**Background**

Club fliers want a large radio-controlled electric sailplane that looks like a full-size single-seater, down to the pilot under a clear canopy. One person should be able to carry it in an ordinary car, launch it by hand, climb under power and then soar with the motor off. The maker produces moulded plastic and foam model aircraft and plans 6,000 of these a year.

**Goals**

- Span 2.6 m.
- Flying mass 1,230 g, battery included.
- Stall at or below 9 m/s, with a steep approach into a small field.
- Controllable in dives to 25 m/s.
- Withstand 5 g in flight and a 5 g landing on the belly.
- At least 6 minutes of full power from one charge.
- Radio control out to 500 m.
- Rigged, unrigged and recharged in the field without tools.

**Constraints**

- No piece longer than 1.4 m when packed.
- It lands on grass. Standing on its belly and tail with the wings level, its wing and horizontal tail must stay clear of grass 70 mm high, whatever the controls are doing.
- It uses the maker's stock battery: three lithium polymer cells, 11.1 V, 2.2 Ah, 106 x 35 x 26 mm, 180 g, with an XT60 connector.
- It answers to the maker's six-channel 2.4 GHz transmitter.
- It is used outdoors in dry weather and full sun.
- The maker's foam presses run one bead grade, 150 kg/m³, and cannot fill webs of a millimetre or so.
- Final assembly is by hand, with glue and simple jigs.

**Design reasoning**

## What 5 g does to a light glider

My estimate from the pieces is about 1.4 kg, above the 1,230 g asked, so I size for 1.4 kg.

- **Pull-up at 5 g:** lift less the panel's own weight leaves 20 N per wing, acting 550 mm from the centre. The outer panel's share is 9 N.
- **Landing at 5 g:** about 68 N on the wheel.
- **Dive at 25 m/s:** dynamic pressure is 0.5 × 1.225 × 25² = 383 Pa.
- **Stall:** the wing has 0.36 m², counting the part across the pod. At a lift coefficient of 1.0 it stalls at √(2 × 1.4 × 9.81 / (1.225 × 0.36)) = 7.9 m/s.

## Choosing the layout

| Question | Chosen | Loses, and why |
|---|---|---|
| Splitting the span | Two panels, about 1.25 m each | One piece is 2.6 m long and cannot be packed |
| Wing body | Cored foam with a glued cover | Solid foam weighs about 300 g a side, half the target mass for two |
| Propeller | Folding, on the nose | A fixed 254 mm propeller reaches 127 mm down from a hub 67 mm above ground |
| Tailplane | On top of the fin, 262 mm up | On the boom it would sit in the grass |
| Steep approach | Flaps | Spoilers steepen the glide but do not lower the stall speed |
| Fuselage | One blown shell | Two formed halves need about 2 m of glued seam |

The tailplane has 0.040 m² on a 0.65 m arm, a tail volume of 0.040 × 0.65 / (0.36 × 0.147) = 0.5.

## Keeping the balance ahead of a heavy tail

Every 10 g at the tail has to be offset by moving the 180 g battery 38 mm forward (10 × 682 / 180). So the battery lies well forward, centred at x = 219. I estimate the balance point at x = 368 and the neutral point at x = 390, a margin of 15% of the mean chord.

The thrust line points 5° down. It then rises from z = 68 at the nose to z = 97 at the balance point, which brings it closer under the centre of mass and reduces the pitch-up at full throttle.

## Carrying the wing through the pod

An aluminium tube, 10 x 8 x 348, passes through the fuselage into both panels. At the root it carries 20 N × 494 mm = 9.9 N m. Its section modulus is 58 mm³, so the stress is 170 MPa.

In each wing it ends in a block glued round a carbon main spar, also 10 x 8. There the spar sees 20 × 394 / 58 = 136 MPa. A 6 x 4 carbon tube, lapped 90 mm into the main spar, carries the outer panel: 9 × 300 / 17 = 159 MPa at the mouth of the joint. The foam gives the shape, and carries the tip beyond the outer tube's end at y = 1,006.

A 4 mm rear rod fixes the incidence. A sprung latch under each root hooks behind a 1.5 mm doubler on the fuselage, and a finger releases it. A six-pole connector mates as the wing slides home.

## Six surfaces on six channels

Throttle, rudder, elevator and two separate ailerons take five channels. Both flaps share the sixth through a Y-lead, and both flap servos face right so that one pulse lowers both.

Thin foam hinges cannot be moulded here. Each surface hangs on glass-filament tape, 19 mm wide, pinned by its horn's backplate. Sloped faces under the hinge leave room for the throw.

Hinge moment is coefficient × pressure × area × chord. I take 0.5 for flaps at 12 m/s and 0.35 for the rest at 25 m/s.

| Axis | Throw | Needs, N m | Available, N m |
|---|---|---|---|
| Flap | 35° down | 0.02 | 0.06 working, 0.18 stalled |
| Aileron | 20° up, 12° down | 0.045 | same |
| Rudder | 25° each way | 0.045 | same |
| Elevator | 15° each way | 0.03 | same |

One 9 g servo type, 0.15 N m at stall, serves all six.

## Power that folds away

An 850 rpm/V outrunner drives the 254 x 152 mm propeller directly, on two 4 x 9 x 4 bearings. At 16 A it gives 16 × 0.0112 = 0.18 N m, against a rating of 0.2 and a peak of 0.33.

At 9,400 rpm each blade pulls 330 N. Through the pivot eye that is 330 / (2.8 × 8) = 15 MPa in glass-filled nylon. Unloaded in a dive, a full pack could reach 850 × 12.6 = 10,700 rpm and 19 MPa. Even tripled at the hole's edge, that is below the moist nylon's 100 MPa or so. With the motor braked, the air folds the blades along the nose.

The motor stands on four posts of the nylon firewall, which pass through the shell. No ABS lies under its screws or touches the motor.

## Pieces and how they are made

| Pieces | Material | Process | What it asks |
|---|---|---|---|
| Fuselage | ABS, 1 mm | Blown, routed, drilled | A programmed parison, thicker for the pod |
| Wings, covers, winglets, fin, tailplane, control surfaces, tyre | Foam | Bead moulded | Hollows with draft; 2.8 mm trailing edges |
| Canopy; cockpit tub | PET; ABS, 0.5 mm | Vacuum formed, routed | A flange trimmed to a lip |
| Root ribs, doublers, joiner blocks, latches, horns, fin inserts, tail plate, clips, spinner, pilot body, receiver case | ABS | Injection moulded | Draft on the deeper pieces |
| Firewall, backplate, blades | PA6-GF30 | Injection moulded | Slides for the pivot holes |
| Wheel hub, clevises | PA6 | Injection moulded | Draft on the hub; clevises drilled and tapped |
| Collet, drive cone | Aluminium 6061-T6 | Turned | Two chuckings |
| Joiners | Aluminium 7075-T6 | Sawn, chamfered | Stock sizes |
| Battery tray, rails, foot, former | Plywood, 3 mm | Laser cut | Flat parts with tabs and laps |
| Pushrods | Stainless steel 304 | Bent, threaded | One pattern for all six servos |
| Receiver board | FR4 | Parts placed and soldered | Five servo headers, and a twin one for the controller |

I buy the carbon tubes, hinge tape, motor, 30 A controller, servos, connectors and fasteners.

## Wires that cross two joints

Wing leads lie in underside grooves and end at the root connector. Tail leads run down the fin and through the boom.

Six stalled servos and the radio draw 6 × 0.7 + 0.05 = 4.25 A. The controller's 5 V regulator gives 5 A, through two plugs rated 3 A each. The 33 mm aerial stands inside the plastic shell. The XT60 plug is the isolator.

## Building it and opening it again

1. Push the joiners through the shell, then glue on the doublers over them.
2. Lower the plywood crate in through the cockpit and fit the wheel from below.
3. Glue on the firewall and feed the motor in from behind.
4. Fit the controller and receiver.
5. Build the tail and fix it with glue and screws.
6. Fit spars, servos and leads in each wing before gluing its cover. The rods follow, through the cover's windows.
7. Slide on the wings, then fit propeller, battery and canopy.

In the field, the wings, canopy and battery come off. The main joiner is held only by the wings, so it slides out once they are off.

## Check against the brief

| Target | Verdict |
|---|---|
| Span 2.6 m | Met: 2 × (1,243 + 56) = 2,598 mm, before the winglets' thickness |
| 1,230 g | Missed: about 1.4 kg, from the 150 kg/m³ foam. Before the foam moulds are ordered, either 170 g must come out or you must accept 1.4 kg, for which I sized the wing. The model has no weight taken out yet. Where 170 g could go has to be worked out, first in the wings with their covers (372 g) and the fuselage (199 g). |
| Stall 9 m/s | To be tested; 7.9 m/s calculated |
| Steep approach | To be tested |
| Dive to 25 m/s | Servo torque suffices by estimate; flutter to be tested |
| 5 g in flight | Joiner at 170 MPa, against a yield of about 500; carbon tubes at 159 or less, against roughly 800 in compression; glue joints to be tested |
| 5 g landing | Rails bear 34 / (3 × 3) = 3.8 MPa at the axle, where plywood takes 20 or more; shell to be tested |
| 6 minutes at full power | To be tested; 80% of 2.2 Ah at 16 A gives 6.6 |
| Hand launch and climb | To be tested; the motor draws 16 × 11.1 = 178 W for 1.4 kg |
| 500 m radio range | To be tested |
| No tools in the field | Met: latches, canopy clips, battery strap and plugs all work by hand |
| Packed length 1.4 m | Met: 1.25 m |
| 70 mm grass | Met: 78 mm under the lowered flap with the tail down |
| Stock battery and transmitter | Battery fits: 26 mm high, under an arch 28 mm above its pad; radio link to be tested |
| Full sun | UV-stable white ABS; to be tested, as is the heat under the canopy, whose PET softens near 75 °C |
| 6,000 a year | Not shown: press and assembly hours have to be worked out |

**Trade-offs I accept, and one point still open**

- The wings are flexible: I estimate 200 mm of tip rise at 5 g.
- The motor must be stopped before landing, or the blades strike the ground.
- The fin and the servos are glued in, so replacing them is bench work.
- There is no fuse or separate stop button. A knocked stick could spin the blades into a hand, so the controller arms only at closed throttle, and the receiver's program holds the throttle closed while the flaps are more than half down. It lets go only with the flaps up and the stick closed. The pilot selects flaps down before plugging in the battery, and again before picking the model up. The price is that going round again from an approach means raising the flaps first, with the stick closed. If the pilot forgets the flaps, the hazard remains, so this point stays open: before release, the receiver's program must also lock the throttle at each plug-in, and whenever the stick has been closed for ten seconds, until the flaps have been lowered and raised. It doesn't do so yet. Restarting the motor after a glide will then need that dip of the flaps too.

design.py (build123d, millimetres) builds the pieces and their assembly, and ends with product, the parts list, where each made piece names the folder of its shop programs. Its other words: bodies: what moves as one, the first standing still; joins: how the copies of a body hold; joints: a tree, each at 0 in the pose drawn; holds_by: the pair that keeps a setting, or hand, or load; stops: copies that meet at the end of a range; loops: pins that close a linkage; cables: drawn only; order: each copy with the way it comes from, and how far; show: about six seconds of the product at work; flexes: a piece that bends as the hinge; yearly: how many are made in a year; spec: the ratings, loads, sizes and flows of such a product; drives: what moves each axis; balances: it walks, flies, swims or balances. Part 1 of 3:

FILE: design.py
"""Radio-controlled electric scale sailplane, 2,600 mm span. x runs aft from the spinner's tip, y to the right wing, z up from the wheel's underside."""
import math
from bisect import bisect
from collections import namedtuple
from functools import cache

from build123d import *


X, Y, Z = Vector(1, 0, 0), Vector(0, 1, 0), Vector(0, 0, 1)
LOW = (Align.CENTER, Align.CENTER, Align.MIN)
HIGH = (Align.CENTER, Align.CENTER, Align.MAX)

# ---------------------------------------------------------------- sizes: fuselage and canopy
THRUST_Z = 68
NOSE_X, TAIL_X = 40, 1068
DOWN_THRUST = 5  # degrees: the nose's face leans, so that the thrust passes close under the centre of mass
SHAFT_WAY = X.rotate(Axis.Y, -DOWN_THRUST)  # aft along the motor's shaft
NOSE_AT = Plane((NOSE_X, 0, THRUST_Z), Y, SHAFT_WAY)
WALL = 1.0  # the parison's wall follows the girth, so that pod and boom come out alike
HULL = [  # x, half width, underside, top, fullness above and below (2 is an ellipse)
    (NOSE_X, 20.5, 47.5, 88.5, 2, 2), (58, 29, 40, 102, 2, 2), (82, 37, 32, 117, 2.1, 2), (120, 45, 24, 133, 2.2, 2),
    (170, 51, 17, 148, 2.2, 2), (235, 53, 14, 156, 2.2, 2), (300, 52, 23, 154, 2.2, 1.9), (360, 47, 34, 148, 2.2, 1.9),
    (430, 37, 47, 137, 2.1, 2), (540, 26, 57, 118, 2, 2), (660, 19, 59, 102, 2, 2), (800, 14, 57, 87, 2, 2),
    (945, 11, 53, 75, 3, 2.2), (TAIL_X, 10, 53, 75, 3.5, 2.5)]
SILL = [(75, 127), (81, 115), (90, 105), (104, 97), (125, 93), (165, 91), (210, 92), (245, 98), (278, 111), (306, 128), (330, 144), (352, 160)]  # x, z of the canopy's seat
SILL_CROWN = 1.5  # degrees of fall to each side
FAIRING = [(0, 11), (18, 9.5), (34, 6), (46, 2.8), (55, 1.3)]  # y, how far it stands round the wing's root section
WHEEL_X, WHEEL_D = 306, 48
BLISTER = dict(x=305, z=35, long=52, high=19, half=15, edge=3.5, lean=7)
TAIL_WHEEL = dict(x=1010, z=55, long=14, high=12, half=5, edge=3, lean=0)
SCREW_PAD, SCREW_PAD_Z = (11, 13, 5), 52.5  # a flat under each fin screw: diameter below and above, height
FINGER_NOTCH = (342, 156, 10)  # x, z and radius of a scoop across the spine, under the canopy's rear lip

# ---------------------------------------------------------------- sizes: flying surfaces
# The mean chord is 147 long and starts at x 317. The neutral point lies at x 390; the battery is set so that it balances at x 368 (35%).
Airfoil = namedtuple("Airfoil", "rows camber slope up span")  # rows: station, leading edge's x, chord, thickness, leading edge's height
EDGE = 2.8  # trailing edges; thick enough for the beads to fill
SEAT_Y, ROOT_Y, BREAK_Y, TIP_Y = 55, 63, 600, 1243
ROOT_Z, INNER_DIHEDRAL, OUTER_DIHEDRAL, INCIDENCE = 114, 3, 4.5, 2.5


def wing_height(y):
    return ROOT_Z + (min(y, BREAK_Y) - SEAT_Y) * math.tan(math.radians(INNER_DIHEDRAL)) + max(y - BREAK_Y, 0) * math.tan(math.radians(OUTER_DIHEDRAL))


WING = Airfoil([(*row, wing_height(row[0])) for row in [(SEAT_Y, 310, 175, 22), (BREAK_Y, 308, 153, 18), (900, 320, 131, 15), (1140, 344, 99, 11), (TIP_Y, 361, 79, 8)]],
               0.025, math.tan(math.radians(INCIDENCE)), Z, Y)
WINGLET = [  # out and up from the wing's tip, cant, leading edge's x, chord, thickness
    (13, 2, 18, 366, 75, 7.5), (25, 8, 38, 374, 68, 7), (34, 18, 56, 384, 61, 6), (41, 33, 66, 395, 54, 5.5), (48, 52, 69, 408, 47, 5), (53, 67, 70, 419, 41, 4.5), (56, 76, 70, 431, 30, 3)]
TAIL_Z, FIN_FOOT_Z, FIN_TOP_Z = 262, 75, 260
TAIL_ROWS = [(0, 993, 99, 7), (200, 1016, 76, 5.8), (224, 1026, 66, 5), (237, 1043, 48, 4.4), (244, 1068, 21, 3.8)]  # thicknesses
TAILPLANE = Airfoil([(-s, *rest, TAIL_Z) for s, *rest in TAIL_ROWS[:0:-1]] + [(*row, TAIL_Z) for row in TAIL_ROWS], 0, 0, Z, Y)
FIN = Airfoil([(FIN_FOOT_Z, 948, 172, 16, 0), (FIN_TOP_Z, 1004, 128, 15, 0)], 0, 0, Y, Z)  # thicknesses

SPAR_X, SPAR_D, SPAR_WALL, SPAR_START, SPAR_L = 355, 10, 1, 58, 540
OUTER_SPAR_D, OUTER_SPAR_L, SPAR_LAP, LAP_PLAY = 6, 500, 90, 0.03  # it lies cocked in the main spar's bore, which gives the outer dihedral
COVER_T, SPAR_COVER_T, COVER_END, COVER_CHORD = 3.3, 3, 1106, (0.045, 0.715)
CELL_CHORD, CELL_WALL, CELL_RIB, MID_RIB_Y = (0.075, 0.68), 3.2, 5, 440  # in foam of 150 kg/m3 a solid wing would be too heavy, so it has cells
JOINER_X, JOINER_L, JOINER_D, JOINER_WALL, JOINER_CHAMFER = 367, 348, 10, 1, 0.6
REAR_X, REAR_Z, REAR_L, REAR_D, REAR_SOCKET, REAR_CHAMFER, REAR_FUNNEL = 440, 112, 150, 4, (7, 14), 1, 1.5
JOINER_PLAY, DOUBLER_T = 0.2, 1.5
BLOCK_Y, BLOCK_L, BLOCK_H = 156, 20, 14.4
LATCH_X, LATCH_Z, LATCH_W, LATCH_T, LATCH_BARB = 390, 110, 12, 1.6, 1.4
LATCH_ROOT, LATCH_PAD, LATCH_SLOT, LATCH_PLAY = 82, (20, 20), (16.4, 3.8), 0.3
LATCH_KEY, LATCH_WINDOW = (66, 69.5, 3), (18, 7)  # y of the key's two ribs, and their height: it lies 1.8 deep in the wing and takes 5 N
LEAD_X, LEAD_Z, LEAD_SLOT, GROOVE, WING_GROOVE = 414, 112.5, (16, 7), 4, 9
WING_FLANGE, WING_NOSE, WING_SOCKET_L, WING_POLES, WING_PITCH = (19, 10, 1), (12.4, 4, 5), 10, 6, 2  # the connector at each root, which mates as the wing slides home
COUPLING = (9.4, 3.8, 23)  # an extension lead's socket, with a servo's plug in it
TENON_X, TENON = 397, (30, 14, 3.5)  # winglet's tongue
FIN_SCREWS_X, FOOT_Z, FOOT_SIZE = (986, 1040), 89, (70, 19, 6.8)  # length, height, face from the middle
TAIL_SCREWS_X, HEAD_SIZE = (1024, 1054), (44, 12, 6.5)
FIN_SLEEVE = (8, 2.5, FOOT_Z - SCREW_PAD_Z - WALL)  # diameter, wall, length
INSERT_BOSS, PILOT_29 = 6.6, 2.3  # pilot hole for ISO 7049 ST2.9
TAIL_PLATE, TAIL_PLATE_Z, SLEEVE_D = (42, 10, 1.2), 264.6, 5.6
FIN_STEP = (1065.5, 251)  # the fin's top drops here, under the elevator
STIFFENER_D, TAIL_STIFFENER_X, TAIL_STIFFENER_L, FIN_STIFFENER = 2.5, 1039, 400, [(966, 80), (1011, 242)]
STIFFENER_WALL, TAIL_STIFFENER_Z = 0.5, TAIL_Z - 0.6
BOOM_LEADS, BOOM_LEAD_D = [(1013, 0.5), (1057, -0.5)], 10.5  # an extension lead's socket passes

# ---------------------------------------------------------------- sizes: control surfaces and linkages
HINGE_GAP, WING_SINK, TAIL_SINK = 0.6, 0.5, 0.2
STRIP_W, STRIP_T = 19, 0.15  # the mould can't fill a thin foam web, so each hinge is glass-filament tape, which the horn's plate pins down
HORN_X, HORN_BASE, HORN_T, HORN_SEAT, HORN_BLADE = 8, 10, 1.2, 3.4, 1.5
HORN_EYE, HORN_HOLE, PEG_PITCH, PEG_D = (5.8, 18), 1.8, 6, 1.6  # the eye lies aft of and under the hinge
LINK, WIRE_D, WIRE_BEND, WIRE_RISE, WIRE_THREAD = 45, 1.6, 2, 1, 9
WIRE_STEP = WIRE_RISE + WIRE_BEND  # from the middle of the servo's arm to each leg of the Z-bend
CLEVIS_FORK, CLEVIS_L, CLEVIS_W, CLEVIS_H, CLEVIS_GAP, CLEVIS_SCREW = 7, 18, 4.6, 4, 1.9, (1.6, 8)
ELEVATOR_ROD_RISE = 15  # degrees
SERVO_L, SERVO_W, SERVO_UP, SERVO_DOWN, SERVO_END = 22.8, 12.2, 6.8, 15.9, 6.1  # 9 g micro servo
SERVO_EARS, SERVO_EAR_T, SERVO_HOLES, SERVO_COLLAR, SERVO_COLLAR_H = 32.3, 2.5, 27.8, 11.6, 4
SPLINE_D, SPLINE_H, ARM_R, ARM_T, SERVO_TILT = 4.8, 3, 13.5, 1.5, 6
SERVO_LEAD_Z, LEAD_ROOM = 4 - SERVO_DOWN, 19
ARM_Z = SERVO_UP + SERVO_COLLAR_H + SPLINE_H + 1.2 - ARM_T / 2

# ---------------------------------------------------------------- sizes: cabin
OPENING = [(98, 27, 12), (160, 40, 80), (225, 43, 120), (282, 38, 8)]  # x, y and radius of the corners
VENT_X, VENT_Z, VENT = 70, 67, (20, 6.5, 8.5, 1.6)  # length, height in front and behind, corners
WHEEL_SLOT, AXLE_D = (52, 22.4, 7), 3
HUB_D, HUB_W, HUB_L, TYRE_W = 30, 12, 21.2, 14
CANOPY_WALL, TUB_LIFT, LIP = 0.5, 0.15, 0.5  # both shells end in a flange, which is trimmed to a lip
TUB_WALL, TUB_RISE, TUB_PLAY = 0.5, 5, 0.3
CANOPY_LIFT = TUB_LIFT + TUB_WALL + 0.2  # with the glue line
HOOD, HOOD_BASE = [(84, 14, 113), (104, 27, 120), (135, 35, 126), (190, 39, 130)], 80  # x, half width, top
PANEL_AT, PANEL_LEAN, PANEL = (177, 99), 30, (56, 26, 27, 1.5)  # foot of the instrument panel; width below and above, height, thickness
WELL_X, WELL_Z, WELL = 238, 90, (58, 68, 8)
HEADREST = (282, 28, 34, 139)  # x, length, width, top
CLIPS_X, CLIP_W, CLIP_T, CLIP_DROP, CLIP_BARB = (132, 208), 12, 1.2, 12, 0.8  # each is sprung 0.25 against the rim and lets go at about 4 N
CLIP_BACK, CLIP_FRONT, CLIP_TAB = -5, -0.3, 4  # from the rim's edge
NOTCH, CATCH_BRIDGE = (3, 14.4, 1.6), (44, 2.4)  # depth, width and corners of the rear catch's notch; span and thickness of the catch's bridge
BUST, PILOT_WALL, NECK_D = [(0, 17, 32), (8, 16.5, 31), (15, 14, 26), (19, 12, 17), (21, 11, 12)], 1.3, 16  # height, half depth, half width
HARNESS_Y, HARNESS_W, HARNESS_T, BUCKLE = 17, 5, 0.5, (7, 6)  # the buckle's width and height
PLY = 3
TRAY_X, TRAY_W, TRAY_Z = (166, 296), 60, 54
RAIL_X, TABS_X, TAB_L = (168, 328), (240, 280), 14
FOOT_X, TRAY_SCREW_Y, LAP_Z, NUT_Z = 183, 22, 38, 49
FORMER_X, FORMER_Z, FORMER_WINDOW = 270, (60, 94), (37, 87)  # the window's half width and top; former and tray lie forward with the battery
BATTERY, BATTERY_X = (106, 35, 26), 219  # well forward, to balance a tail of 150 kg/m3 foam
BATTERY_PAD, BATTERY_STOP = (70, 20, 2), (8, 12)  # hook-and-loop pad; length and height of the horn on each rail
STRAP_X, STRAP_W, STRAP_T = 208, 14, 1
ESC, ESC_X, ESC_Z, PAD = (50, 26, 8), 124, 57, (30, 14, 3)
RECEIVER_X, BOARD, CASE_WALL, BOARD_Z, LID_H = 135, (40, 24, 1.2), 1.2, 3.8, 5.4
HEADER_X, PITCH, ROW_PITCH, HEADERS = -14, 2.54, 2.7, 5  # servo plugs: three pins at 2.54
TWIN_Y = HEADERS * ROW_PITCH / 2  # beside the servos' headers, a twin one takes both plugs of the speed controller
ROWS_Y = [*(-TWIN_Y + (k - 0.5) * ROW_PITCH for k in range(HEADERS)), TWIN_Y - PITCH / 2, TWIN_Y + PITCH / 2]
LAMP_AT, BUTTON_AT, AERIAL_AT, AERIAL = (-3.6, 9), (-3, -8), (17, 6), (0.65, 33)  # a quarter wave stands on the board, and stays inside the shell
PLUG, SPLITTER, SPLITTER_X, SPLITTER_Y = (2.5, 7.8, 14), (18, 9.4, 7), 234, 24.5
XT60, XT60_AT, XT60_TURN = (16, 15.7, 8.2), (138, 6, 76), 80
BULLET, BULLET_X, BULLET_PITCH = (5.5, 22), 106, 5.8

# ---------------------------------------------------------------- sizes: motor and propeller
MOTOR_D, MOTOR_BASE, MOTOR_BELL, SHAFT_D, SHAFT_OUT = 38, (32, 4), (6.5, 29.5), 4, 16.5  # size 4023
MOTOR_HOLES = [(9.5, 0), (-9.5, 0), (0, 12.5), (0, -12.5)]  # M3 on a 19 x 25 cross
NOSE_HOLE = 10
FIREWALL_D, FIREWALL_H, FIREWALL_T = 41, 4.5, 2
MOTOR_POST, AIR_HOLES, AIR_HOLE = (6.2, 2.5), [(9.5 * i, 9.5 * j) for i in (1, -1) for j in (1, -1)], 6  # posts stand the motor clear of the shell, and air passes between them
PLATE_X, SPINNER_D, PLATE_T, PLATE_SKIRT, HUB_BOSS = 29, 40, 2, 3.5, (13, 4)
SPINNER, SPINNER_WALL, SPINNER_SCREW_R = [(20, 0), (17.6, 9), (13.4, 17), (7.6, 24.5), (0, 29)], 1.4, 11.5  # radius, height
SPINNER_BOSS, PILOT_22 = (5, 8), 1.75  # pilot hole for ISO 7049 ST2.2
COLLET_L, COLLET_HEAD, COLLET_TAPER, COLLET_BORE, COLLET_SLIT, COLLET_THREAD = 22, 9, 5.5, 10, (0.6, 8), 11  # M6
SHAFT_CHAMFER = 0.5
CONE_D, CONE_L = 12, 4.5
PIVOT_R, PIVOT_Z, PIVOT_HOLE, ROOT_W, ROOT_T, EAR_T, EAR_R, HEEL = 24.5, 3.8, 3.2, 8, 6, 2.6, 4.2, 7  # M3, class 10.9: a blade pulls with 330 N at 9,400 rpm
PROP_D, PROP_PITCH, PROP_TURN, BLADE_FOLD = 254, 152, 7, (74.1, 75.4)
BLADE = [(30, 7.4, 4, 0), (35, 9.5, 3.9, 0.45), (43, 15, 3.5, 0.95), (60, 22, 3, 1), (80, 22, 2.5, 1), (103, 17, 2, 1), (119, 11, 1.5, 1), (PROP_D / 2, 5, 1.1, 1)]  # radius, chord, thickness, share of the pitch angle


# ---------------------------------------------------------------- curves and lofted bodies
def smooth(rows, x):
    """The row at x, on curves through the given rows that never overshoot them."""
    k = min(max(bisect([row[0] for row in rows], x) - 1, 0), len(rows) - 2)
    step = rows[k + 1][0] - rows[k][0]
    t = (x - rows[k][0]) / step

    def slope(j, i):
        p, q = ((rows[m + 1][i] - rows[m][i]) / (rows[m + 1][0] - rows[m][0]) for m in (max(j - 1, 0), min(j, len(rows) - 2)))
        return 2 * p * q / (p + q) if p * q > 0 else 0

    return [(1 + 2 * t) * (1 - t) ** 2 * rows[k][i] + t * (1 - t) ** 2 * step * slope(k, i) + t * t * (3 - 2 * t) * rows[k + 1][i] + t * t * (t - 1) * step * slope(k + 1, i)
            for i in range(1, len(rows[0]))]


def hull_row(x, wall=0, rows=HULL):
    """Half width, underside, top, fullness above and below, and the widest line's height at x, one wall inside the skin."""
    here, ahead, behind = (smooth(rows, x + d) for d in (0, -0.5, 0.5))
    half, low, top = (here[i] + way * wall * math.hypot(1, behind[i] - ahead[i]) for i, way in enumerate((-1, 1, -1)))
    return half, low, top, here[3], here[4], (here[1] + here[2]) / 2


def hull_side(x, z, wall=WALL):
    """y of the hull's wall at x and z."""
    half, low, top, above, below, mid = hull_row(x, wall)
    n, high = (above, top - mid) if z > mid else (below, mid - low)
    return half * (1 - (abs(z - mid) / high) ** n) ** (1 / n)


def hull_floor(x, y, wall=WALL):
    """z of the hull's floor at x and y."""
    half, low, _, _, n, mid = hull_row(x, wall)
    return mid - (mid - low) * (1 - (abs(y) / half) ** n) ** (1 / n)


def oval(x, half, low, top, above, below, mid):
    """A section across x: two arches that meet on the widest line."""
    arches = []
    for high, n in ((top - mid, above), (low - mid, below)):
        turns = [k * math.pi / 12 for k in range(13)]
        reach = [(abs(math.cos(t)) ** n + abs(math.sin(t)) ** n) ** (-1 / n) for t in turns]
        points = [Vector(x, half * r * math.cos(t), mid + high * r * math.sin(t)) for r, t in zip(reach, turns)]
        arches.append(Edge.make_spline(points, [Z * (way * high * math.pi / 12) for way in (1, -1)], parameters=list(range(13)), scale=False))
    return Wire(arches)


@cache
def hull(wall=0):
    """The pod and boom, or the room one wall inside them."""
    nose, *sections = [oval(x, *hull_row(x, wall)) for x in (NOSE_X + wall + (TAIL_X - NOSE_X - 2 * wall) * k / 40 for k in range(41))]
    return Solid.make_loft([nose.rotate(Axis(NOSE_AT.origin, Y), -DOWN_THRUST), *sections])


def sill_line():
    return Edge.make_spline([Vector(x, 0, z) for x, z in SILL])


@cache
def over_sill(lift=0):
    """All that lies over the canopy's seat, raised by lift."""
    line = sill_line()
    wires = []
    for y in (-70, 0, 70):
        rise = lift - abs(y) * math.tan(math.radians(SILL_CROWN))
        points = [line @ (k / 24) + (line % (k / 24)).cross(Y) * rise + Y * y for k in range(25)]
        corners = [points[-1], Vector(points[-1].X, y, 200), Vector(points[0].X - 30, y, 200), points[0]]
        seat = Edge.make_spline(points, parameters=list(range(25)))
        wires.append(Wire([*(Edge.make_spline(points[k:k + 7], [seat.derivative_at(points[j]) for j in (k, k + 6)], parameters=list(range(7)), scale=False) for k in range(0, 24, 6)),
                           *(Edge.make_line(a, b) for a, b in zip(corners, corners[1:]))]))
    return Solid.make_loft(wires, ruled=True)


def station(foil, s):
    """Leading edge, chord, thickness and height of a flying surface at a station."""
    k = min(max(bisect([row[0] for row in foil.rows], s) - 1, 0), len(foil.rows) - 2)
    a, b = foil.rows[k:k + 2]
    return [p + (q - p) * (s - a[0]) / (b[0] - a[0]) for p, q in zip(a[1:], b[1:])]


def profile(foil, f, chord, thick, side, edge=EDGE):
    """Height of the top (1), underside (-1) or mean line (0) at a fraction f of the chord: NACA four-digit thickness."""
    half = 5 * (thick - 0.3 * edge) * (0.2969 * math.sqrt(f) - 0.126 * f - 0.3516 * f ** 2 + 0.2843 * f ** 3 - 0.1036 * f ** 4) + f * edge / 2
    return chord * f * (4 * foil.camber * (1 - f) - foil.slope) + side * half


def skin(foil, x, s, side=0):
    """The point at x and station s on the top (1), underside (-1) or mean line (0)."""
    nose, chord, thick, high = station(foil, s)
    return X * x + foil.span * s + foil.up * (high + profile(foil, (x - nose) / chord, chord, thick, side))


def rib(foil, nose, up, chord, thick, aft=X, edge=EDGE):
    """One section, from the trailing edge round the nose and back."""
    points = [nose + aft * (chord * (k / 10) ** 2) + up * profile(foil, (k / 10) ** 2, chord, thick, math.copysign(1, k), edge) for k in range(-10, 11)]
    return Wire([Edge.make_spline(points, parameters=list(range(21))), Edge.make_line(points[-1], points[0])])


def ribs_of(foil, first=None):
    """Nose, up, chord and thickness of each section, from a first station on."""
    stations = [row[0] for row in foil.rows] if first is None else [first] + [row[0] for row in foil.rows if row[0] > first]
    return [(X * nose + foil.span * s + foil.up * high, foil.up, chord, thick) for s in stations for nose, chord, thick, high in [station(foil, s)]]


def winglet_ribs():
    return ribs_of(WING, TIP_Y) + [(Vector(nose, TIP_Y + out, wing_height(TIP_Y) + rise), Z.rotate(Axis.X, cant), chord, thick) for out, rise, cant, nose, chord, thick in WINGLET]


def panel(foil, first=None):
    return Solid.make_loft([rib(foil, *row) for row in ribs_of(foil, first)], ruled=True)


@cache
def fairing(wall=0):
    """Both wing root fairings, as one body across the pod."""
    nose, chord, thick, high = station(WING, SEAT_Y)

    def root(t):
        f = (1 - math.cos(t)) / 2
        side = math.copysign(1, math.sin(t))
        return Vector(nose + f * chord, 0, high + profile(WING, f, chord, thick, side) + side * (10 * math.sqrt(1 - f) - EDGE / 2) * f ** 12)

    turns = [k * math.pi / 16 for k in range(32)]
    wires = []
    for y, proud in [(-y, proud) for y, proud in FAIRING[:0:-1]] + FAIRING:
        y -= math.copysign(wall, y) * (abs(y) == SEAT_Y)
        points = [root(t) + (root(t + 0.1) - root(t - 0.1)).cross(Y).normalized() * (proud - wall) + Y * y for t in turns]
        wires.append(Wire([Edge.make_spline(points, periodic=True, parameters=list(range(33)))]))
    return Solid.make_loft(wires)


def blister(x, z, long, high, half, edge, lean, wall=0):
    """An oval swelling with flat cheeks."""
    levels = [(-1, 1), (-0.85, 0.4), (-0.5, 0.12), (0, 0), (0.5, 0.12), (0.85, 0.4), (1, 1)]
    along = X.rotate(Axis.Y, -lean)
    return Solid.make_loft([Wire([Edge.make_ellipse(long - wall * (1 - drop / 2) - edge * drop, high - wall * (1 - drop / 2) - edge * drop, Plane((x, (half - wall) * share, z), along, Y))])
                            for share, drop in levels])


@cache
def fuselage_body(wall=0):
    """The blown form, or the room inside it."""
    with BuildPart() as form:
        add(hull(wall))
        add(fairing(wall))
        add(blister(**BLISTER, wall=wall))
        add(blister(**TAIL_WHEEL, wall=wall))
        with Locations(*[(x, 0, SCREW_PAD_Z + wall) for x in FIN_SCREWS_X]):
            Cone(SCREW_PAD[0] / 2 - 0.8 * wall, SCREW_PAD[1] / 2 - wall, SCREW_PAD[2] - wall, align=LOW)
        add(over_sill(-wall), mode=Mode.SUBTRACT)
        with Locations((FINGER_NOTCH[0], 0, FINGER_NOTCH[1])):
            Cylinder(FINGER_NOTCH[2] + wall, 2 * SEAT_Y, rotation=(90, 0, 0), mode=Mode.SUBTRACT)
    return form.part


def pocket(at, outline, deep, flare):
    """A hollow whose floor lies on the plane and whose walls open by flare."""
    with BuildPart() as hollow:
        with BuildSketch(at):
            Polygon(*outline, align=None)
        extrude(amount=deep, taper=-flare)
    return hollow.part


def oblong(long, wide):
    return [(-long / 2, -wide / 2), (long / 2, -wide / 2), (long / 2, wide / 2), (-long / 2, wide / 2)]


def channel(points, wide, out, deep=18):
    """A groove whose round bottom is centred on the points; it opens toward out, with draft."""
    lean, wires = X * deep * math.tan(math.radians(1)), []
    for p in points:
        a, b = p - X * wide / 2, p + X * wide / 2
        corners = [b, b + out * deep + lean, a + out * deep - lean, a]
        wires.append(Wire([Edge.make_three_point_arc(a, p - out * wide / 2, b), *(Edge.make_line(u, v) for u, v in zip(corners, corners[1:]))]))
    return Solid.make_loft(wires, ruled=True)


def between(*outlines):
    """A solid with flat sides from one outline to the next."""
    return Solid.make_loft([Wire.make_polygon(points) for points in outlines], ruled=True)


def along(a, b):
    """The place of a rod that runs from a toward b."""
    way = (b - a).normalized()
    return Plane(a, X - way * way.X, way)


def flipped(at):
    """The same place on the left side, for a piece that is symmetric about its own XZ plane."""
    return Plane(*(Vector(v.X, -v.Y, v.Z) for v in (at.origin, at.x_dir, at.z_dir)))


def spot(at, x=0, y=0, z=0):
    return at.origin + at.x_dir * x + at.y_dir * y + at.z_dir * z


def moved(at, x=0, y=0, z=0):
    return Plane(spot(at, x, y, z), at.x_dir, at.z_dir)


# ---------------------------------------------------------------- hinges and linkages
Control = namedtuple("Control", "at length ends bevel strip")  # at: y along the hinge, x aft along the top face; ends: y, thickness, and x, y of the trailing corner
Linkage = namedtuple("Linkage", "horn servo arm rod clevis out")


def control(foil, start, end, bevel, sink, corners=None, strip=(1, 1)):
    """A control surface whose hinge runs along the top from start to end (x, station)."""
    a, b = (skin(foil, x, s, 1) - foil.up * sink for x, s in (start, end))
    trailing = lambda s: skin(foil, sum(station(foil, s)[:2]), s, 1)
    line = (b - a).normalized()
    normal = (trailing((start[1] + end[1]) / 2) - a).cross(line).normalized()
    at, length = Plane(a, line.cross(normal), normal), (b - a).length
    ends = []
    for k, (x, s) in enumerate((start, end)):
        corner = trailing(corners[k] if corners else s) - a
        ends.append((k * length, (skin(foil, x, s, 1) - skin(foil, x, s, -1)).length - sink, corner.dot(at.x_dir), corner.dot(line) if corners else k * length))
    return Control(at, length, ends, bevel, (strip[0], round(length - sum(strip))))


def flat_linkage(surface, place, depth, lean, way):
    """A servo that lies depth under the top face with its shaft along the hinge; its arm hangs lean degrees aft."""
    horn = moved(surface.at, y=place)
    drop = depth + ARM_R * math.cos(math.radians(lean))
    eye = spot(horn, HORN_EYE[0], 0, -HORN_EYE[1])
    corner = spot(horn, HORN_EYE[0] - math.sqrt(LINK ** 2 - (drop - HORN_EYE[1]) ** 2), 0, -drop)
    shaft, hang = horn.y_dir * way, (-horn.z_dir).rotate(Axis((0, 0, 0), horn.y_dir), -lean)
    hole = corner - shaft * WIRE_STEP
    origin, tilt = hole - hang * ARM_R - shaft * ARM_Z, Axis((0, 0, 0), horn.y_dir)
    return Linkage(horn, Plane(origin, horn.x_dir.rotate(tilt, -SERVO_TILT), shaft), Plane(origin, hang, shaft), Plane(hole, eye - corner, shaft),
                   Plane(eye, eye - corner, shaft), (-horn.z_dir).rotate(tilt, -SERVO_TILT))


def upright_linkage(surface, place):
    """A servo that stands in the fin with its arm out to the right; it leans so that the arm swings in the plane of the climbing rod."""
    horn = moved(surface.at, y=place)
    eye, climb, shaft = spot(horn, HORN_EYE[0], 0, -HORN_EYE[1]), X.rotate(Axis.Y, -ELEVATOR_ROD_RISE), Z.rotate(Axis.Y, -ELEVATOR_ROD_RISE)
    hole = eye - climb * LINK - shaft * WIRE_STEP
    origin = hole - Y * ARM_R - shaft * ARM_Z
    return Linkage(horn, Plane(origin, -climb, shaft), Plane(origin, Y, shaft), Plane(hole, climb, shaft), Plane(eye, climb, Y), Y)


FLAP = control(WING, (443, 114), (432, 545), 20, WING_SINK)
AILERON = control(WING, (428, 675), (420, 1140), 10, WING_SINK)
ELEVATOR = control(TAILPLANE, (1068, -214), (1068, 214), 10, TAIL_SINK)
RUDDER = control(FIN, (1097, 258), (1071, 58), 15, TAIL_SINK, corners=(258, 66), strip=(9, 19))
FLAP_LINKS = {way: flat_linkage(FLAP, 146, 13.5, 25, way) for way in (1, -1)}  # both flap servos face to the right, so that one pulse lowers both flaps
AILERON_LINK = flat_linkage(AILERON, 170, 12.5, 0, 1)
RUDDER_LINK = flat_linkage(RUDDER, 113, 10.5, 0, -1)
ELEVATOR_LINK = upright_linkage(ELEVATOR, ELEVATOR.length / 2 + 16)


def hinge_room(surface):
    """What the fixed panel lacks behind the hinge: bevelled in front, and wider underneath."""
    slope = math.tan(math.radians(surface.bevel))
    return between(*([spot(surface.at, x, y, z) for x, y in ((z * slope - HINGE_GAP / 2, -ends), (70, -ends), (70, surface.length + ends), (z * slope - HINGE_GAP / 2, surface.length + ends))]
                     for z, ends in ((2, 0.8), (-18, 3.8))))


def strip_place(surface):
    return moved(surface.at, 0, surface.strip[0] + surface.strip[1] / 2, -STRIP_T)


def strip_recess(surface):
    return pocket(strip_place(surface), oblong(STRIP_W + 0.2, surface.strip[1] + 0.4), 2, 20)


def servo_pocket(link):
    """Room for the case, its ears, the arm's swing and the lead."""
    floor = Plane(link.servo.origin - link.out * SERVO_W / 2, link.servo.x_dir, link.out)
    near, far, ear = SERVO_END + 0.3, SERVO_END - SERVO_L - 0.3, (SERVO_EARS - SERVO_L) / 2
    low, top, swing = -SERVO_DOWN - 0.3, SERVO_UP + SERVO_COLLAR_H, 11
    outline = [(far, low), (LEAD_ROOM, low), (LEAD_ROOM, low + 8), (near, low + 8), (near, -0.5), (near + ear, -0.5), (near + ear, 3), (near, 3), (near, top), (swing, top), (swing, top + 6),
               (-swing, top + 6), (-swing, SERVO_UP + 0.3), (far, SERVO_UP + 0.3), (far, 3), (far - ear, 3), (far - ear, -0.5), (far, -0.5)]
    way = round(floor.y_dir.dot(link.servo.z_dir))
    return pocket(floor, [(x, way * z) for x, z in outline], 19, 5.5)


def lead_exit(link):
    """Where a servo's lead has turned into its groove."""
    return spot(link.servo, LEAD_ROOM - 2.5, 0, -SERVO_DOWN + 1)


def spar_point(y):
    """The main spar's axis: it lies on its cover."""
    a, b = (skin(WING, SPAR_X, s, -1) + Z * (COVER_T + SPAR_D / 2) for s in (ROOT_Y, BREAK_Y))
    return a + (b - a) * ((y - ROOT_Y) / (BREAK_Y - ROOT_Y))


JOINER_Z = round(spar_point(BLOCK_Y + BLOCK_L / 2).Z, 1)
SPAR_AT = along(spar_point(SPAR_START), spar_point(BREAK_Y))
COCK = SPAR_D / 2 - SPAR_WALL - OUTER_SPAR_D / 2 - LAP_PLAY  # under lift the outer spar bears on the bore's floor inside, and on its roof at the mouth
OUTER_SPAR_AT = along(spot(SPAR_AT, 0, COCK, SPAR_L - SPAR_LAP), spot(SPAR_AT, 0, -COCK, SPAR_L))
OUTER_SPAR_END = spot(OUTER_SPAR_AT, z=OUTER_SPAR_L)
ROOT_COVER_Y, COVER_Y = (ROOT_Y + 1, BLOCK_Y - 2), (BLOCK_Y + BLOCK_L + 4, COVER_END)
TENON_Z = round(skin(WING, TENON_X, TIP_Y, -1).Z, 1) + 0.3
FIN_STIFFENER_ENDS = [Vector(x, -2, z) for x, z in FIN_STIFFENER]
WING_LEAD_WAY = [lead_exit(AILERON_LINK) + Z * 2, *(skin(WING, x, y, -1) + Z * 5 for x, y in ((407, BREAK_Y), (LEAD_X, 290))), Vector(LEAD_X, ROOT_Y - 1, LEAD_Z)]
ELEVATOR_LEAD_WAY = [lead_exit(ELEVATOR_LINK) + Y, Vector(BOOM_LEADS[0][0], 2.5, FOOT_Z + FOOT_SIZE[1]), Vector(BOOM_LEADS[0][0], 2.5, FIN_FOOT_Z - 1)]
RUDDER_LEAD_WAY = [lead_exit(RUDDER_LINK), Vector(BOOM_LEADS[1][0], -2.5, FIN_FOOT_Z - 1)]


# ---------------------------------------------------------------- wings
def chord_x(y, f):
    nose, chord, *_ = station(WING, y)
    return nose + f * chord


def wing_room(sections, side, lift):
    """A hollow that opens downward with draft; its roof lies lift over the top (1) or the underside (-1). sections: y, and x of both walls."""
    draft, wires = math.tan(math.radians(1.5)), []
    for k, (y, fore, aft) in enumerate(sections):
        roof = [skin(WING, fore + (aft - fore) * (n / 8) ** 1.5, y, side) + Z * lift for n in range(9)]
        corners = [roof[-1], roof[-1] + Vector(24 * draft, 0, -24), roof[0] + Vector(-24 * draft, 0, -24), roof[0]]
        way = (k == len(sections) - 1) - (k == 0)
        roof, corners = ([p + Y * way * draft * (roof[4].Z - p.Z) for p in points] for points in (roof, corners))
        wires.append(Wire([Edge.make_spline(roof, parameters=list(range(9))), *(Edge.make_line(a, b) for a, b in zip(corners, corners[1:]))]))
    return Solid.make_loft(wires, ruled=True)


def cover_seat(inset=0):
    stations = [COVER_Y[0] + inset, *(row[0] for row in WING.rows if COVER_Y[0] < row[0] < COVER_Y[1]), COVER_Y[1] - inset]
    return wing_room([(y, chord_x(y, COVER_CHORD[0]) + inset, chord_x(y, COVER_CHORD[1]) - inset) for y in stations], -1, COVER_T)


def wing_cells(way):
    """Bays from rib to rib; the spars' bed parts them, and the bay behind it stays full round a servo."""
    servos, spar_end = [round(link.servo.origin.Y) for link in (FLAP_LINKS[way], AILERON_LINK)], round(OUTER_SPAR_END.Y) + 1
    ribs = sorted([COVER_Y[0] + 1, MID_RIB_Y, BREAK_Y + 1, WING.rows[2][0], spar_end, COVER_Y[1] - 1, *(y + side * 22 for y in servos for side in (-1, 1))])
    for start, end in zip(ribs, ribs[1:]):
        half = (SPAR_D if start < BREAK_Y else OUTER_SPAR_D) / 2 + CELL_WALL + 0.6
        bed, ends = [SPAR_X - half, SPAR_X + half] * (start < spar_end), []
        for y in (start + CELL_RIB / 2, end - CELL_RIB / 2):
            walls = [chord_x(y, CELL_CHORD[0]), *bed, chord_x(y, CELL_CHORD[1])]
            ends.append([(y, fore, aft) for fore, aft in zip(walls[::2], walls[1::2])])
        bays = list(zip(*ends))
        for sections in bays[:-1] if any(start < y < end for y in servos) else bays:
            yield wing_room(sections, 1, -CELL_WALL)


@cache
def wing_hollows(way):
    """What the mould of the right wing (1), or of the left one before it is mirrored (-1), forms from below, and from above."""
    latch = Plane((LATCH_X, 0, LATCH_Z + LATCH_T), X, -Z)
    return ([hinge_room(FLAP), hinge_room(AILERON), servo_pocket(FLAP_LINKS[way]), servo_pocket(AILERON_LINK), cover_seat(), *wing_cells(way),
             channel([spar_point(ROOT_Y - 1), spot(SPAR_AT, z=SPAR_L + 1)], SPAR_D + 0.1, -Z),
             channel([spot(OUTER_SPAR_AT, z=z) for z in (SPAR_LAP - 2, OUTER_SPAR_L + 1)], OUTER_SPAR_D + 0.2, -Z),
             channel(WING_LEAD_WAY, WING_GROOVE, -Z),
             pocket(Plane(((JOINER_X + SPAR_X) / 2, BLOCK_Y + BLOCK_L / 2, JOINER_Z + BLOCK_H / 2), X, -Z), oblong(JOINER_X - SPAR_X + BLOCK_H + 0.2, BLOCK_L + 0.1), 20, 1),
             pocket(moved(latch, y=-LATCH_ROOT - LATCH_PAD[1] / 2), oblong(LATCH_PAD[0] + 0.4, LATCH_PAD[1] + 0.4), 12, 2),
             pocket(moved(latch, y=-(ROOT_Y + LATCH_ROOT - 1) / 2, z=-2.4), oblong(LATCH_W + 3, LATCH_ROOT - ROOT_Y + 1), 15, 2),
             pocket(Plane((TENON_X, TIP_Y, TENON_Z + TENON[2]), X, -Z), oblong(TENON[0] + 0.2, 2 * TENON[1] + 0.4), 9, 2)],
            [strip_recess(FLAP), strip_recess(AILERON)])


WING_BORES = [((JOINER_X, ROOT_Y, JOINER_Z), JOINER_D + 0.5, BLOCK_Y - ROOT_Y + 2), ((REAR_X, ROOT_Y, REAR_Z), REAR_SOCKET[0], REAR_SOCKET[1] + 1)]  # mouth, diameter, depth


def carved(body, hollows, bores=(), way=Y):
    """A foam panel: its outer body, less its moulded hollows and its bores."""
    with BuildPart() as foam:
        add(body)
        for hollow in hollows[0] + hollows[1]:
            add(hollow, mode=Mode.SUBTRACT)
        for mouth, d, deep in bores:
            with Locations(Plane(Vector(mouth) - way, X, way).location):
                Cylinder(d / 2, deep + 1, align=LOW, mode=Mode.SUBTRACT)
    return foam.part


def left_hand(part):
    with BuildPart() as left:
        add(part)
        mirror(about=Plane.XZ, mode=Mode.REPLACE)
    return left.part


@cache
def wing(way):
    return carved(panel(WING, ROOT_Y), wing_hollows(way), WING_BORES)


def make_right_wing():
    return wing(1)


def make_left_wing():
    return left_hand(wing(-1))


@cache
def wing_cover(way):
    """Closes the cells from below and holds the spars up; each servo looks through a window."""
    with BuildPart() as cover:
        add(panel(WING, ROOT_Y))
        add(cover_seat(0.15), mode=Mode.INTERSECT)
        for link in (FLAP_LINKS[way], AILERON_LINK):
            add(servo_pocket(link), mode=Mode.SUBTRACT)
    return cover.part


def make_right_wing_cover():
    return wing_cover(1)


def make_left_wing_cover():
    return left_hand(wing_cover(-1))


def winglet_body():
    return Solid.make_loft([rib(WING, *row) for row in winglet_ribs()])


@cache
def make_right_winglet():
    with BuildPart() as tip:
        add(winglet_body())
        with Locations((TENON_X, TIP_Y - TENON[1] / 2 + 1, TENON_Z)):
            Box(TENON[0], TENON[1] + 2, TENON[2], align=LOW)
    return tip.part


def make_left_winglet():
    return left_hand(make_right_winglet())


def pegs():
    return [(HORN_X + i * PEG_PITCH / 2, j * PEG_PITCH / 2) for i in (-1, 1) for j in (-1, 1)]


def control_surface(surface, link):
    """A foam wedge under its hinge line, with the hinge tape's recess and the horn's seat."""
    front, slope = HINGE_GAP / 2, math.tan(math.radians(surface.bevel))
    place = (link.horn.origin - surface.at.origin).length
    outlines = []
    for way, (y, thick, chord, corner) in zip((1, -1), surface.ends):
        top = [Vector(front, y, 0), Vector(chord, corner, 0)]
        drop = Vector(0, way * math.tan(math.radians(2)), -1)  # draft on the ends
        outlines.append([*top, top[1] + drop * EDGE, top[0] + (top[1] - top[0]) * (thick * slope / (chord - front)) + drop * thick])
    with BuildPart() as wedge:
        add(between(*outlines))
        with Locations((0, surface.strip[0] + surface.strip[1] / 2, -STRIP_T)):
            Box(STRIP_W + 0.2, surface.strip[1] + 0.4, 1, align=LOW, mode=Mode.SUBTRACT)
        add(pocket(Plane((HORN_X - 2, place, -HORN_SEAT), X, -Z), oblong(HORN_BASE + 5, HORN_BASE + 0.4), 10, 3), mode=Mode.SUBTRACT)
        with Locations(*[(x, place + y, 0) for x, y in pegs()]):
            Hole(PEG_D / 2 + 0.05)
    return wedge.part


@cache
def make_right_flap():
    return control_surface(FLAP, FLAP_LINKS[1])


def make_left_flap():
    return left_hand(make_right_flap())


@cache
def make_right_aileron():
    return control_surface(AILERON, AILERON_LINK)


def make_left_aileron():
    return left_hand(make_right_aileron())


def strip(wide, long, thick):
    with BuildPart() as cut:
        with BuildSketch():
            RectangleRounded(wide, long, 0.5)
        extrude(amount=thick)
    return cut.part


def hinge_tape(surface, link):
    """The horn's two front pegs pierce it."""
    place = (link.horn.origin - strip_place(surface).origin).dot(surface.at.y_dir)
    with BuildPart() as tape:
        with BuildSketch():
            Rectangle(STRIP_W, surface.strip[1])
            with Locations(*[(x, place + y) for x, y in pegs() if x < STRIP_W / 2]):
                Circle(PEG_D / 2 + 0.05, mode=Mode.SUBTRACT)
        extrude(amount=STRIP_T)
    return tape.part


def make_flap_hinge():
    return hinge_tape(FLAP, FLAP_LINKS[1])


def make_aileron_hinge():
    return hinge_tape(AILERON, AILERON_LINK)


def make_elevator_hinge():
    return hinge_tape(ELEVATOR, ELEVATOR_LINK)


def make_rudder_hinge():
    return hinge_tape(RUDDER, RUDDER_LINK)


def make_spar_cover():
    return strip(SPAR_D, ROOT_COVER_Y[1] - ROOT_COVER_Y[0], SPAR_COVER_T)


def tube(d, wall, long, lead_in=0):
    with BuildPart() as stock:
        with BuildSketch():
            Circle(d / 2)
            if wall:
                Circle(d / 2 - wall, mode=Mode.SUBTRACT)
        extrude(amount=long)
        if lead_in:
            chamfer(stock.edges().filter_by(GeomType.CIRCLE).group_by(SortBy.RADIUS)[-1], lead_in)
    return stock.part


def make_main_spar():
    return tube(SPAR_D, SPAR_WALL, SPAR_L)


def make_outer_spar():
    return tube(OUTER_SPAR_D, 1, OUTER_SPAR_L)


def make_joiner():
    return tube(JOINER_D, JOINER_WALL, JOINER_L, JOINER_CHAMFER)


def make_rear_joiner():
    return tube(REAR_D, 0, REAR_L, REAR_CHAMFER)


FACE_Y = SEAT_Y + DOUBLER_T  # the doubler's outer face
RIB_Y, RIB_WALL, RIB_WEB = FACE_Y + 0.1, 1.3, 1.5
RIB_CELLS = [(312.5, SPAR_X - 7, None, None), (SPAR_X - 5.5, JOINER_X - 7, spar_point(ROOT_Y).Z + 6.6, None), (SPAR_X + 7, JOINER_X + 5.5, None, JOINER_Z - 7),
             (JOINER_X + 7, REAR_X - 5, None, None), (REAR_X + 5, 475, None, None)]  # from x to x, flat floor, flat ceiling


def rib_cell(start, end, floor, ceiling):
    """One lightening pocket of the root rib, open toward the fuselage."""
    wires = []
    for y, inset in ((RIB_Y - 1, 0), (ROOT_Y - RIB_WEB, 0.15)):
        steps = [start + inset + (end - start - 2 * inset) * k / 4 for k in range(5)]
        top, low = ([Vector(x, y, (flat or skin(WING, x, ROOT_Y, side).Z - side * RIB_WALL) - side * inset) for x in steps] for side, flat in ((1, ceiling), (-1, floor)))
        wires.append(Wire([Edge.make_spline(top), Edge.make_line(top[-1], low[-1]), Edge.make_spline(low[::-1]), Edge.make_line(low[0], top[0])]))
    return Solid.make_loft(wires, ruled=True)


def root_openings():
    """Through the doubler: x, z, length and height."""
    return [(JOINER_X, JOINER_Z, *[JOINER_D + JOINER_PLAY] * 2), (REAR_X, REAR_Z, *[REAR_D + JOINER_PLAY] * 2),
            (LATCH_X, LATCH_Z - 0.1 + LATCH_SLOT[1] / 2, *LATCH_SLOT), (LEAD_X, LEAD_Z, *LEAD_SLOT)]


def slots(openings):
    with BuildSketch() as holes:
        for x, z, long, high in openings:
            with Locations((x, z)):
                Circle(high / 2) if long == high else SlotOverall(long, high)
    return holes.sketch


def rib_openings():
    joiner, _, latch, lead = root_openings()
    return [joiner, (LATCH_X, latch[1] - LATCH_BARB / 2, latch[2] + LATCH_BARB, latch[3] + LATCH_BARB), lead, (SPAR_X, spar_point((SPAR_START + ROOT_Y) / 2).Z, *[SPAR_D + 0.4] * 2)]


def root_face(nose, up):
    """The section at which rib and doubler meet."""
    _, chord, thick, _ = station(WING, ROOT_Y)
    return rib(WING, nose - X * 0.15, up, chord + 0.3, thick + 0.4, edge=EDGE + 0.3)


def make_wing_seat_doubler():
    """x and y are the fuselage's x and z: it slides on over both joiners, is glued to the fairing's end from outside, and bears the joiners, the latch and the socket."""
    nose, _, _, high = station(WING, ROOT_Y)
    with BuildPart() as doubler:
        with BuildSketch():
            add(Face(root_face(Vector(nose, high), Y)))
            add(slots(root_openings()), mode=Mode.SUBTRACT)
        extrude(amount=DOUBLER_T)
    return doubler.part


@cache
def make_right_root_rib():
    nose, up, chord, thick = ribs_of(WING, ROOT_Y)[0]
    with BuildPart() as cap:
        add(Solid.make_loft([root_face(nose - Y * (ROOT_Y - RIB_Y), up), rib(WING, nose, up, chord, thick)], ruled=True))
        for cell in RIB_CELLS:
            add(rib_cell(*cell), mode=Mode.SUBTRACT)
        with BuildSketch(Plane.XZ.offset(-ROOT_Y)):
            add(slots(rib_openings()))
        extrude(amount=ROOT_Y - RIB_Y, taper=-0.6, mode=Mode.SUBTRACT)
        with Locations(Plane((JOINER_X, RIB_Y, JOINER_Z), X, Y).location):  # lead-in
            Cone(JOINER_D / 2 + 0.7, JOINER_D / 2, 0.7, align=LOW, mode=Mode.SUBTRACT)
        with Locations(Plane((REAR_X, ROOT_Y, REAR_Z), X, Y).location):  # a blind socket for the rear joiner, with a funnel
            Cone(REAR_SOCKET[0] / 2 - 0.05, REAR_SOCKET[0] / 2 - 0.2, REAR_SOCKET[1], align=LOW)
            with Locations((0, 0, RIB_Y - ROOT_Y)):
                Cone(REAR_D / 2 + 0.27, REAR_D / 2 + 0.08, REAR_L / 2 + 0.5 - RIB_Y, align=LOW, mode=Mode.SUBTRACT)
                Cone(REAR_D / 2 + 0.27 + REAR_FUNNEL, REAR_D / 2, REAR_FUNNEL + 0.27, align=LOW, mode=Mode.SUBTRACT)
    return cap.part


def make_left_root_rib():
    return left_hand(make_right_root_rib())


def make_joiner_block():
    """Takes the joiner's end, and is glued round the main spar. That bore flares up and down from its middle by the dihedral, so one block fits both wings."""
    pitch, flare = SPAR_X - JOINER_X, BLOCK_L / 2 * SPAR_AT.z_dir.Z
    with BuildPart() as block:
        with BuildSketch():
            with Locations((pitch / 2, 0)):
                SlotOverall(BLOCK_H - pitch, BLOCK_H)
        extrude(amount=BLOCK_L, taper=0.6)
        Cone(JOINER_D / 2 + 0.3, (JOINER_D + JOINER_PLAY) / 2, BLOCK_L - 1.5, align=LOW, mode=Mode.SUBTRACT)
        Cone(JOINER_D / 2 + 0.8, JOINER_D / 2, 0.8, align=LOW, mode=Mode.SUBTRACT)  # lead-in
        for z, wide, high in ((0, 0.15, flare + 0.1), (BLOCK_L / 2, 0.05, 0.1), (BLOCK_L, 0.15, flare + 0.1)):
            with BuildSketch(Plane((pitch, 0, z))):
                Ellipse(SPAR_D / 2 + wide, SPAR_D / 2 + high)
        loft(ruled=True, mode=Mode.SUBTRACT)
    return block.part


def make_wing_latch():
    """x runs outboard from the fuselage's middle; the barb hooks behind the doubler, and the key under the wing lifts it."""
    hook, (*ribs, high) = SEAT_Y - LATCH_PLAY, LATCH_KEY
    with BuildPart() as latch:
        with BuildSketch(Plane.XZ):
            Polygon((hook - 6, 0.6), (hook - 1, -LATCH_BARB), (hook, -LATCH_BARB), (hook, 0), (LATCH_ROOT, 0), (LATCH_ROOT, LATCH_T), (hook - 6, LATCH_T), align=None)
        extrude(amount=LATCH_W / 2, both=True)
        with Locations((LATCH_ROOT + LATCH_PAD[1] / 2, 0)):
            Box(LATCH_PAD[1], LATCH_PAD[0], LATCH_T, align=LOW)
        with BuildSketch():
            with Locations(*[(x, 0) for x in ribs]):
                SlotOverall(LATCH_W - 1, 1.5, rotation=90)
        extrude(amount=-high, taper=1)
    return latch.part


# ---------------------------------------------------------------- tail
FOOT_AT = Plane((sum(FIN_SCREWS_X) / 2, 0, FOOT_Z))
HEAD_AT = Plane((sum(TAIL_SCREWS_X) / 2, 0, FIN_TOP_Z), -X, -Z)


def insert_pocket(at, size, above=0):
    return pocket(Plane(spot(at, 0, -INSERT_BOSS / 2 - 0.1, (size[1] + 0.2 - above) / 2), X, at.y_dir), oblong(size[0] + 0.3, size[1] + 0.2 + above), 16, 3.5 if above else 1)


@cache
def fin_hollows():
    """What the fin's mould forms from the left, and from the right."""
    step = pocket(Plane((FIN_STEP[0] + 40, 8, FIN_STEP[1] + 6), X, -Y), oblong(80, 12), 20, 3.5)
    return ([hinge_room(RUDDER), step, servo_pocket(RUDDER_LINK), channel(RUDDER_LEAD_WAY, GROOVE, -Y),
             channel([FIN_STIFFENER_ENDS[0] - Z / 2, FIN_STIFFENER_ENDS[1] + Z], STIFFENER_D + 0.2, -Y)],
            [strip_recess(RUDDER), servo_pocket(ELEVATOR_LINK), channel(ELEVATOR_LEAD_WAY, GROOVE - 1, Y), insert_pocket(FOOT_AT, FOOT_SIZE), insert_pocket(HEAD_AT, HEAD_SIZE, 2)])


FIN_BORES = [((x, 0, FIN_FOOT_Z), FIN_SLEEVE[0] + 0.1, FOOT_Z - FIN_FOOT_Z + 2) for x in FIN_SCREWS_X]


def make_fin():
    return carved(panel(FIN), fin_hollows(), FIN_BORES, Z)


def make_rudder():
    return control_surface(RUDDER, RUDDER_LINK)


@cache
def tailplane_hollows():
    """What the tailplane's mould forms from below, and from above."""
    middle = sum(TAIL_SCREWS_X) / 2
    return ([hinge_room(ELEVATOR), pocket(Plane((middle - 5, 0, FIN_TOP_Z), X, -Z), oblong(76, 16), 5, 10),
             channel([Vector(TAIL_STIFFENER_X, way * (TAIL_STIFFENER_L + 1) / 2, TAIL_STIFFENER_Z) for way in (-1, 1)], STIFFENER_D + 0.2, -Z, 8)],
            [strip_recess(ELEVATOR), pocket(Plane((middle, 0, TAIL_PLATE_Z)), oblong(TAIL_PLATE[0] + 0.4, TAIL_PLATE[1] + 0.4), 5, 10),
             *(Solid.make_cone(SLEEVE_D / 2, SLEEVE_D / 2 + 0.15, 9, Plane((x, 0, FIN_TOP_Z - 1))) for x in TAIL_SCREWS_X)])

def make_tailplane():
    return carved(panel(TAILPLANE), tailplane_hollows())


def make_elevator():
    return control_surface(ELEVATOR, ELEVATOR_LINK)


def fin_insert(size, screws, lead=False):
    """A flange and a face plate that are glued into the fin, with a boss for each tapping screw."""
    long, high, face = size
    half, back = (screws[1] - screws[0]) / 2, INSERT_BOSS / 2
    with BuildPart() as insert:
        with BuildSketch():
            with Locations((0, (face - back) / 2)):
                Rectangle(long, face + back)
            if lead:
                with Locations((0, -back)):
                    SlotOverall(2 * (face + back - 2), 9, rotation=90, mode=Mode.SUBTRACT)
        extrude(amount=1.5)
        with BuildSketch(Plane.XY.offset(1.5)):
            with Locations((0, face - 0.7)):
                Rectangle(long, 1.4)
            with Locations((-half, 0), (half, 0)):
                Circle(back - 0.1)
                Rectangle(1.6, face - 1, align=(Align.CENTER, Align.MIN))
        extrude(amount=high - 1.5, taper=0.6)
        with Locations((-half, 0), (half, 0)):
            Cone(PILOT_29 / 2, PILOT_29 / 2 - high / 105, high, align=LOW, mode=Mode.SUBTRACT)
    return insert.part


def make_fin_foot():
    return fin_insert(FOOT_SIZE, FIN_SCREWS_X, lead=True)


def make_fin_head():
    return fin_insert(HEAD_SIZE, TAIL_SCREWS_X)


def make_tail_plate():
    """Spreads the two screws over the foam; its sleeves stand on the fin's head."""
    pitch = TAIL_SCREWS_X[1] - TAIL_SCREWS_X[0]
    with BuildPart() as plate:
        with BuildSketch():
            SlotOverall(*TAIL_PLATE[:2])
        extrude(amount=TAIL_PLATE[2])
        with GridLocations(pitch, 0, 2, 1):
            Cone(SLEEVE_D / 2 - 0.1, SLEEVE_D / 2, TAIL_PLATE_Z - FIN_TOP_Z, align=HIGH)
            with Locations((0, 0, TAIL_PLATE[2])):
                Cone(1.63, 1.55, TAIL_PLATE_Z + TAIL_PLATE[2] - FIN_TOP_Z, align=HIGH, mode=Mode.SUBTRACT)
    return plate.part


def make_fin_sleeve():
    """A post from the pad in the boom's floor to the fin's foot: it bears the screw's clamp at 10 MPa, and steadies the fin in the boom's top."""
    return tube(*FIN_SLEEVE)


def make_tail_stiffener():
    return tube(STIFFENER_D, STIFFENER_WALL, TAIL_STIFFENER_L)


def make_fin_stiffener():
    return tube(STIFFENER_D, STIFFENER_WALL, round((FIN_STIFFENER_ENDS[1] - FIN_STIFFENER_ENDS[0]).length))


# ---------------------------------------------------------------- horns, rods and servos
def make_horn():
    """In the hinge's coordinates: the base lies in its seat, and four pegs pass through the foam."""
    root, front, tip = -HORN_SEAT - HORN_T, HORN_X - HORN_BASE / 2, -HORN_EYE[1] - 2.6
    with BuildPart() as horn:
        with BuildSketch(Plane.XY.offset(root)):
            with Locations((HORN_X, 0)):
                RectangleRounded(HORN_BASE, HORN_BASE, 1)
        extrude(amount=HORN_T)
        add(between(*([(x, y, z) for x, y in ((a, -t / 2), (b, -t / 2), (b, t / 2), (a, t / 2))]
                      for z, a, b, t in ((root, front + 0.1, front + HORN_BASE - 1, HORN_BLADE + 0.3), (tip, front + 0.4, HORN_EYE[0] + 2.2, HORN_BLADE - 0.05)))))
        fillet(horn.edges().group_by(Axis.Z)[0].filter_by(Axis.Y), 1.8)
        with Locations(*[(x, y, -HORN_SEAT) for x, y in pegs()]):
            Cylinder(PEG_D / 2, HORN_SEAT + HORN_T + 0.4, align=LOW)
        chamfer(horn.edges().group_by(Axis.Z)[-1], 0.3)
        with Locations(Location((HORN_EYE[0], 0, -HORN_EYE[1]), (90, 0, 0))):
            Cylinder(HORN_HOLE / 2, HORN_BASE, mode=Mode.SUBTRACT)
    return horn.part


def make_horn_plate():
    with BuildPart() as plate:
        with BuildSketch():
            with Locations((HORN_X, 0)):
                RectangleRounded(HORN_BASE, HORN_BASE, 1)
            with Locations(*pegs()):
                Circle(PEG_D / 2 + 0.06, mode=Mode.SUBTRACT)  # glued onto the pegs
        extrude(amount=HORN_T)
    return plate.part


ROD_TAIL, ROD_END = 3.5, LINK - CLEVIS_L + 6  # 6 in the clevis, which screws 2 either way to set the surface; on its horn it can't turn


def make_pushrod():
    """The Z-bend's upright stands on z, in the arm's hole."""
    with BuildPart() as rod:
        with BuildLine() as path:
            FilletPolyline((-WIRE_BEND - ROD_TAIL, 0, -WIRE_STEP), (0, 0, -WIRE_STEP), (0, 0, WIRE_STEP), (ROD_END, 0, WIRE_STEP), radius=WIRE_BEND)
        with BuildSketch(Plane((-WIRE_BEND - ROD_TAIL, 0, -WIRE_STEP), Y, X)):
            Circle(WIRE_D / 2)
        sweep(path=path.line)
    return rod.part


CLEVIS_BORE, CLEVIS_TAP_DRILL, CLEVIS_HOLE = 8.5, 1.25, 1.7
CLEVIS_BOSS = CLEVIS_SCREW[1] - CLEVIS_H / 2


def clevis_fork():
    with BuildPart() as fork:
        with BuildSketch(Plane.XY.offset(-CLEVIS_H / 2)):
            Circle(CLEVIS_W / 2)
            Rectangle(CLEVIS_L, CLEVIS_W, align=(Align.MAX, Align.CENTER))
        extrude(amount=CLEVIS_H)
        Cylinder(CLEVIS_W / 2, CLEVIS_BOSS, align=HIGH)
        Box(2 * CLEVIS_FORK, 2 * CLEVIS_W, CLEVIS_GAP, mode=Mode.SUBTRACT)
    return fork.part


def make_clevis():
    """Its screw stands on z and forms its own, self-locking thread in the boss; the rod screws in from -x."""
    with BuildPart() as clevis:
        add(clevis_fork())
        Hole(CLEVIS_TAP_DRILL / 2)
        Cylinder(CLEVIS_HOLE / 2, CLEVIS_H, align=LOW, mode=Mode.SUBTRACT)
        with Locations(Location((-CLEVIS_L, 0, 0), (0, 90, 0))):
            Cylinder(WIRE_D / 2, CLEVIS_BORE, align=LOW, mode=Mode.SUBTRACT)  # M1.6
            Cylinder(CLEVIS_TAP_DRILL / 2, CLEVIS_L - CLEVIS_FORK, align=LOW, mode=Mode.SUBTRACT)
    return clevis.part


def make_servo_case():
    """The output stands on z, the ears' underside on z = 0; the lead leaves at +x."""
    middle = SERVO_END - SERVO_L / 2
    with BuildPart() as case:
        with BuildSketch(Plane.XY.offset(-SERVO_DOWN)):
            with Locations((middle, 0)):
                RectangleRounded(SERVO_L, SERVO_W, 0.6)
        extrude(amount=SERVO_DOWN + SERVO_UP)
        with BuildSketch():
            with Locations((middle, 0)):
                RectangleRounded(SERVO_EARS, SERVO_W, 1)
                with GridLocations(SERVO_HOLES, 0, 2, 1):
                    Circle(1, mode=Mode.SUBTRACT)
        extrude(amount=SERVO_EAR_T)
        with BuildSketch(Plane.XY.offset(SERVO_UP)):
            Circle(SERVO_COLLAR / 2)
            with Locations((-6.6, 0)):
                Circle(2.8)  # over the third gear
        extrude(amount=SERVO_COLLAR_H)
        with Locations((0, 0, SERVO_UP + SERVO_COLLAR_H)):
            Hole(SPLINE_D / 2 + 0.05, 4)
    return case.part


def spline(grow=0):
    with BuildSketch() as teeth:
        Polygon(*[Vector(SPLINE_D / 2 - 0.25 * (k % 2) + grow, 0).rotate(Axis.Z, 180 * k / 21) for k in range(42)], align=None)
    return teeth.sketch


def make_servo_output():
    top = SERVO_UP + SERVO_COLLAR_H
    with BuildPart() as output:
        with Locations((0, 0, top - 3.95)):
            Cylinder(SPLINE_D / 2, 4.35, align=LOW)
        with BuildSketch(Plane.XY.offset(top + 0.4)):
            add(spline())
        extrude(amount=SPLINE_H - 0.4)
    return output.part
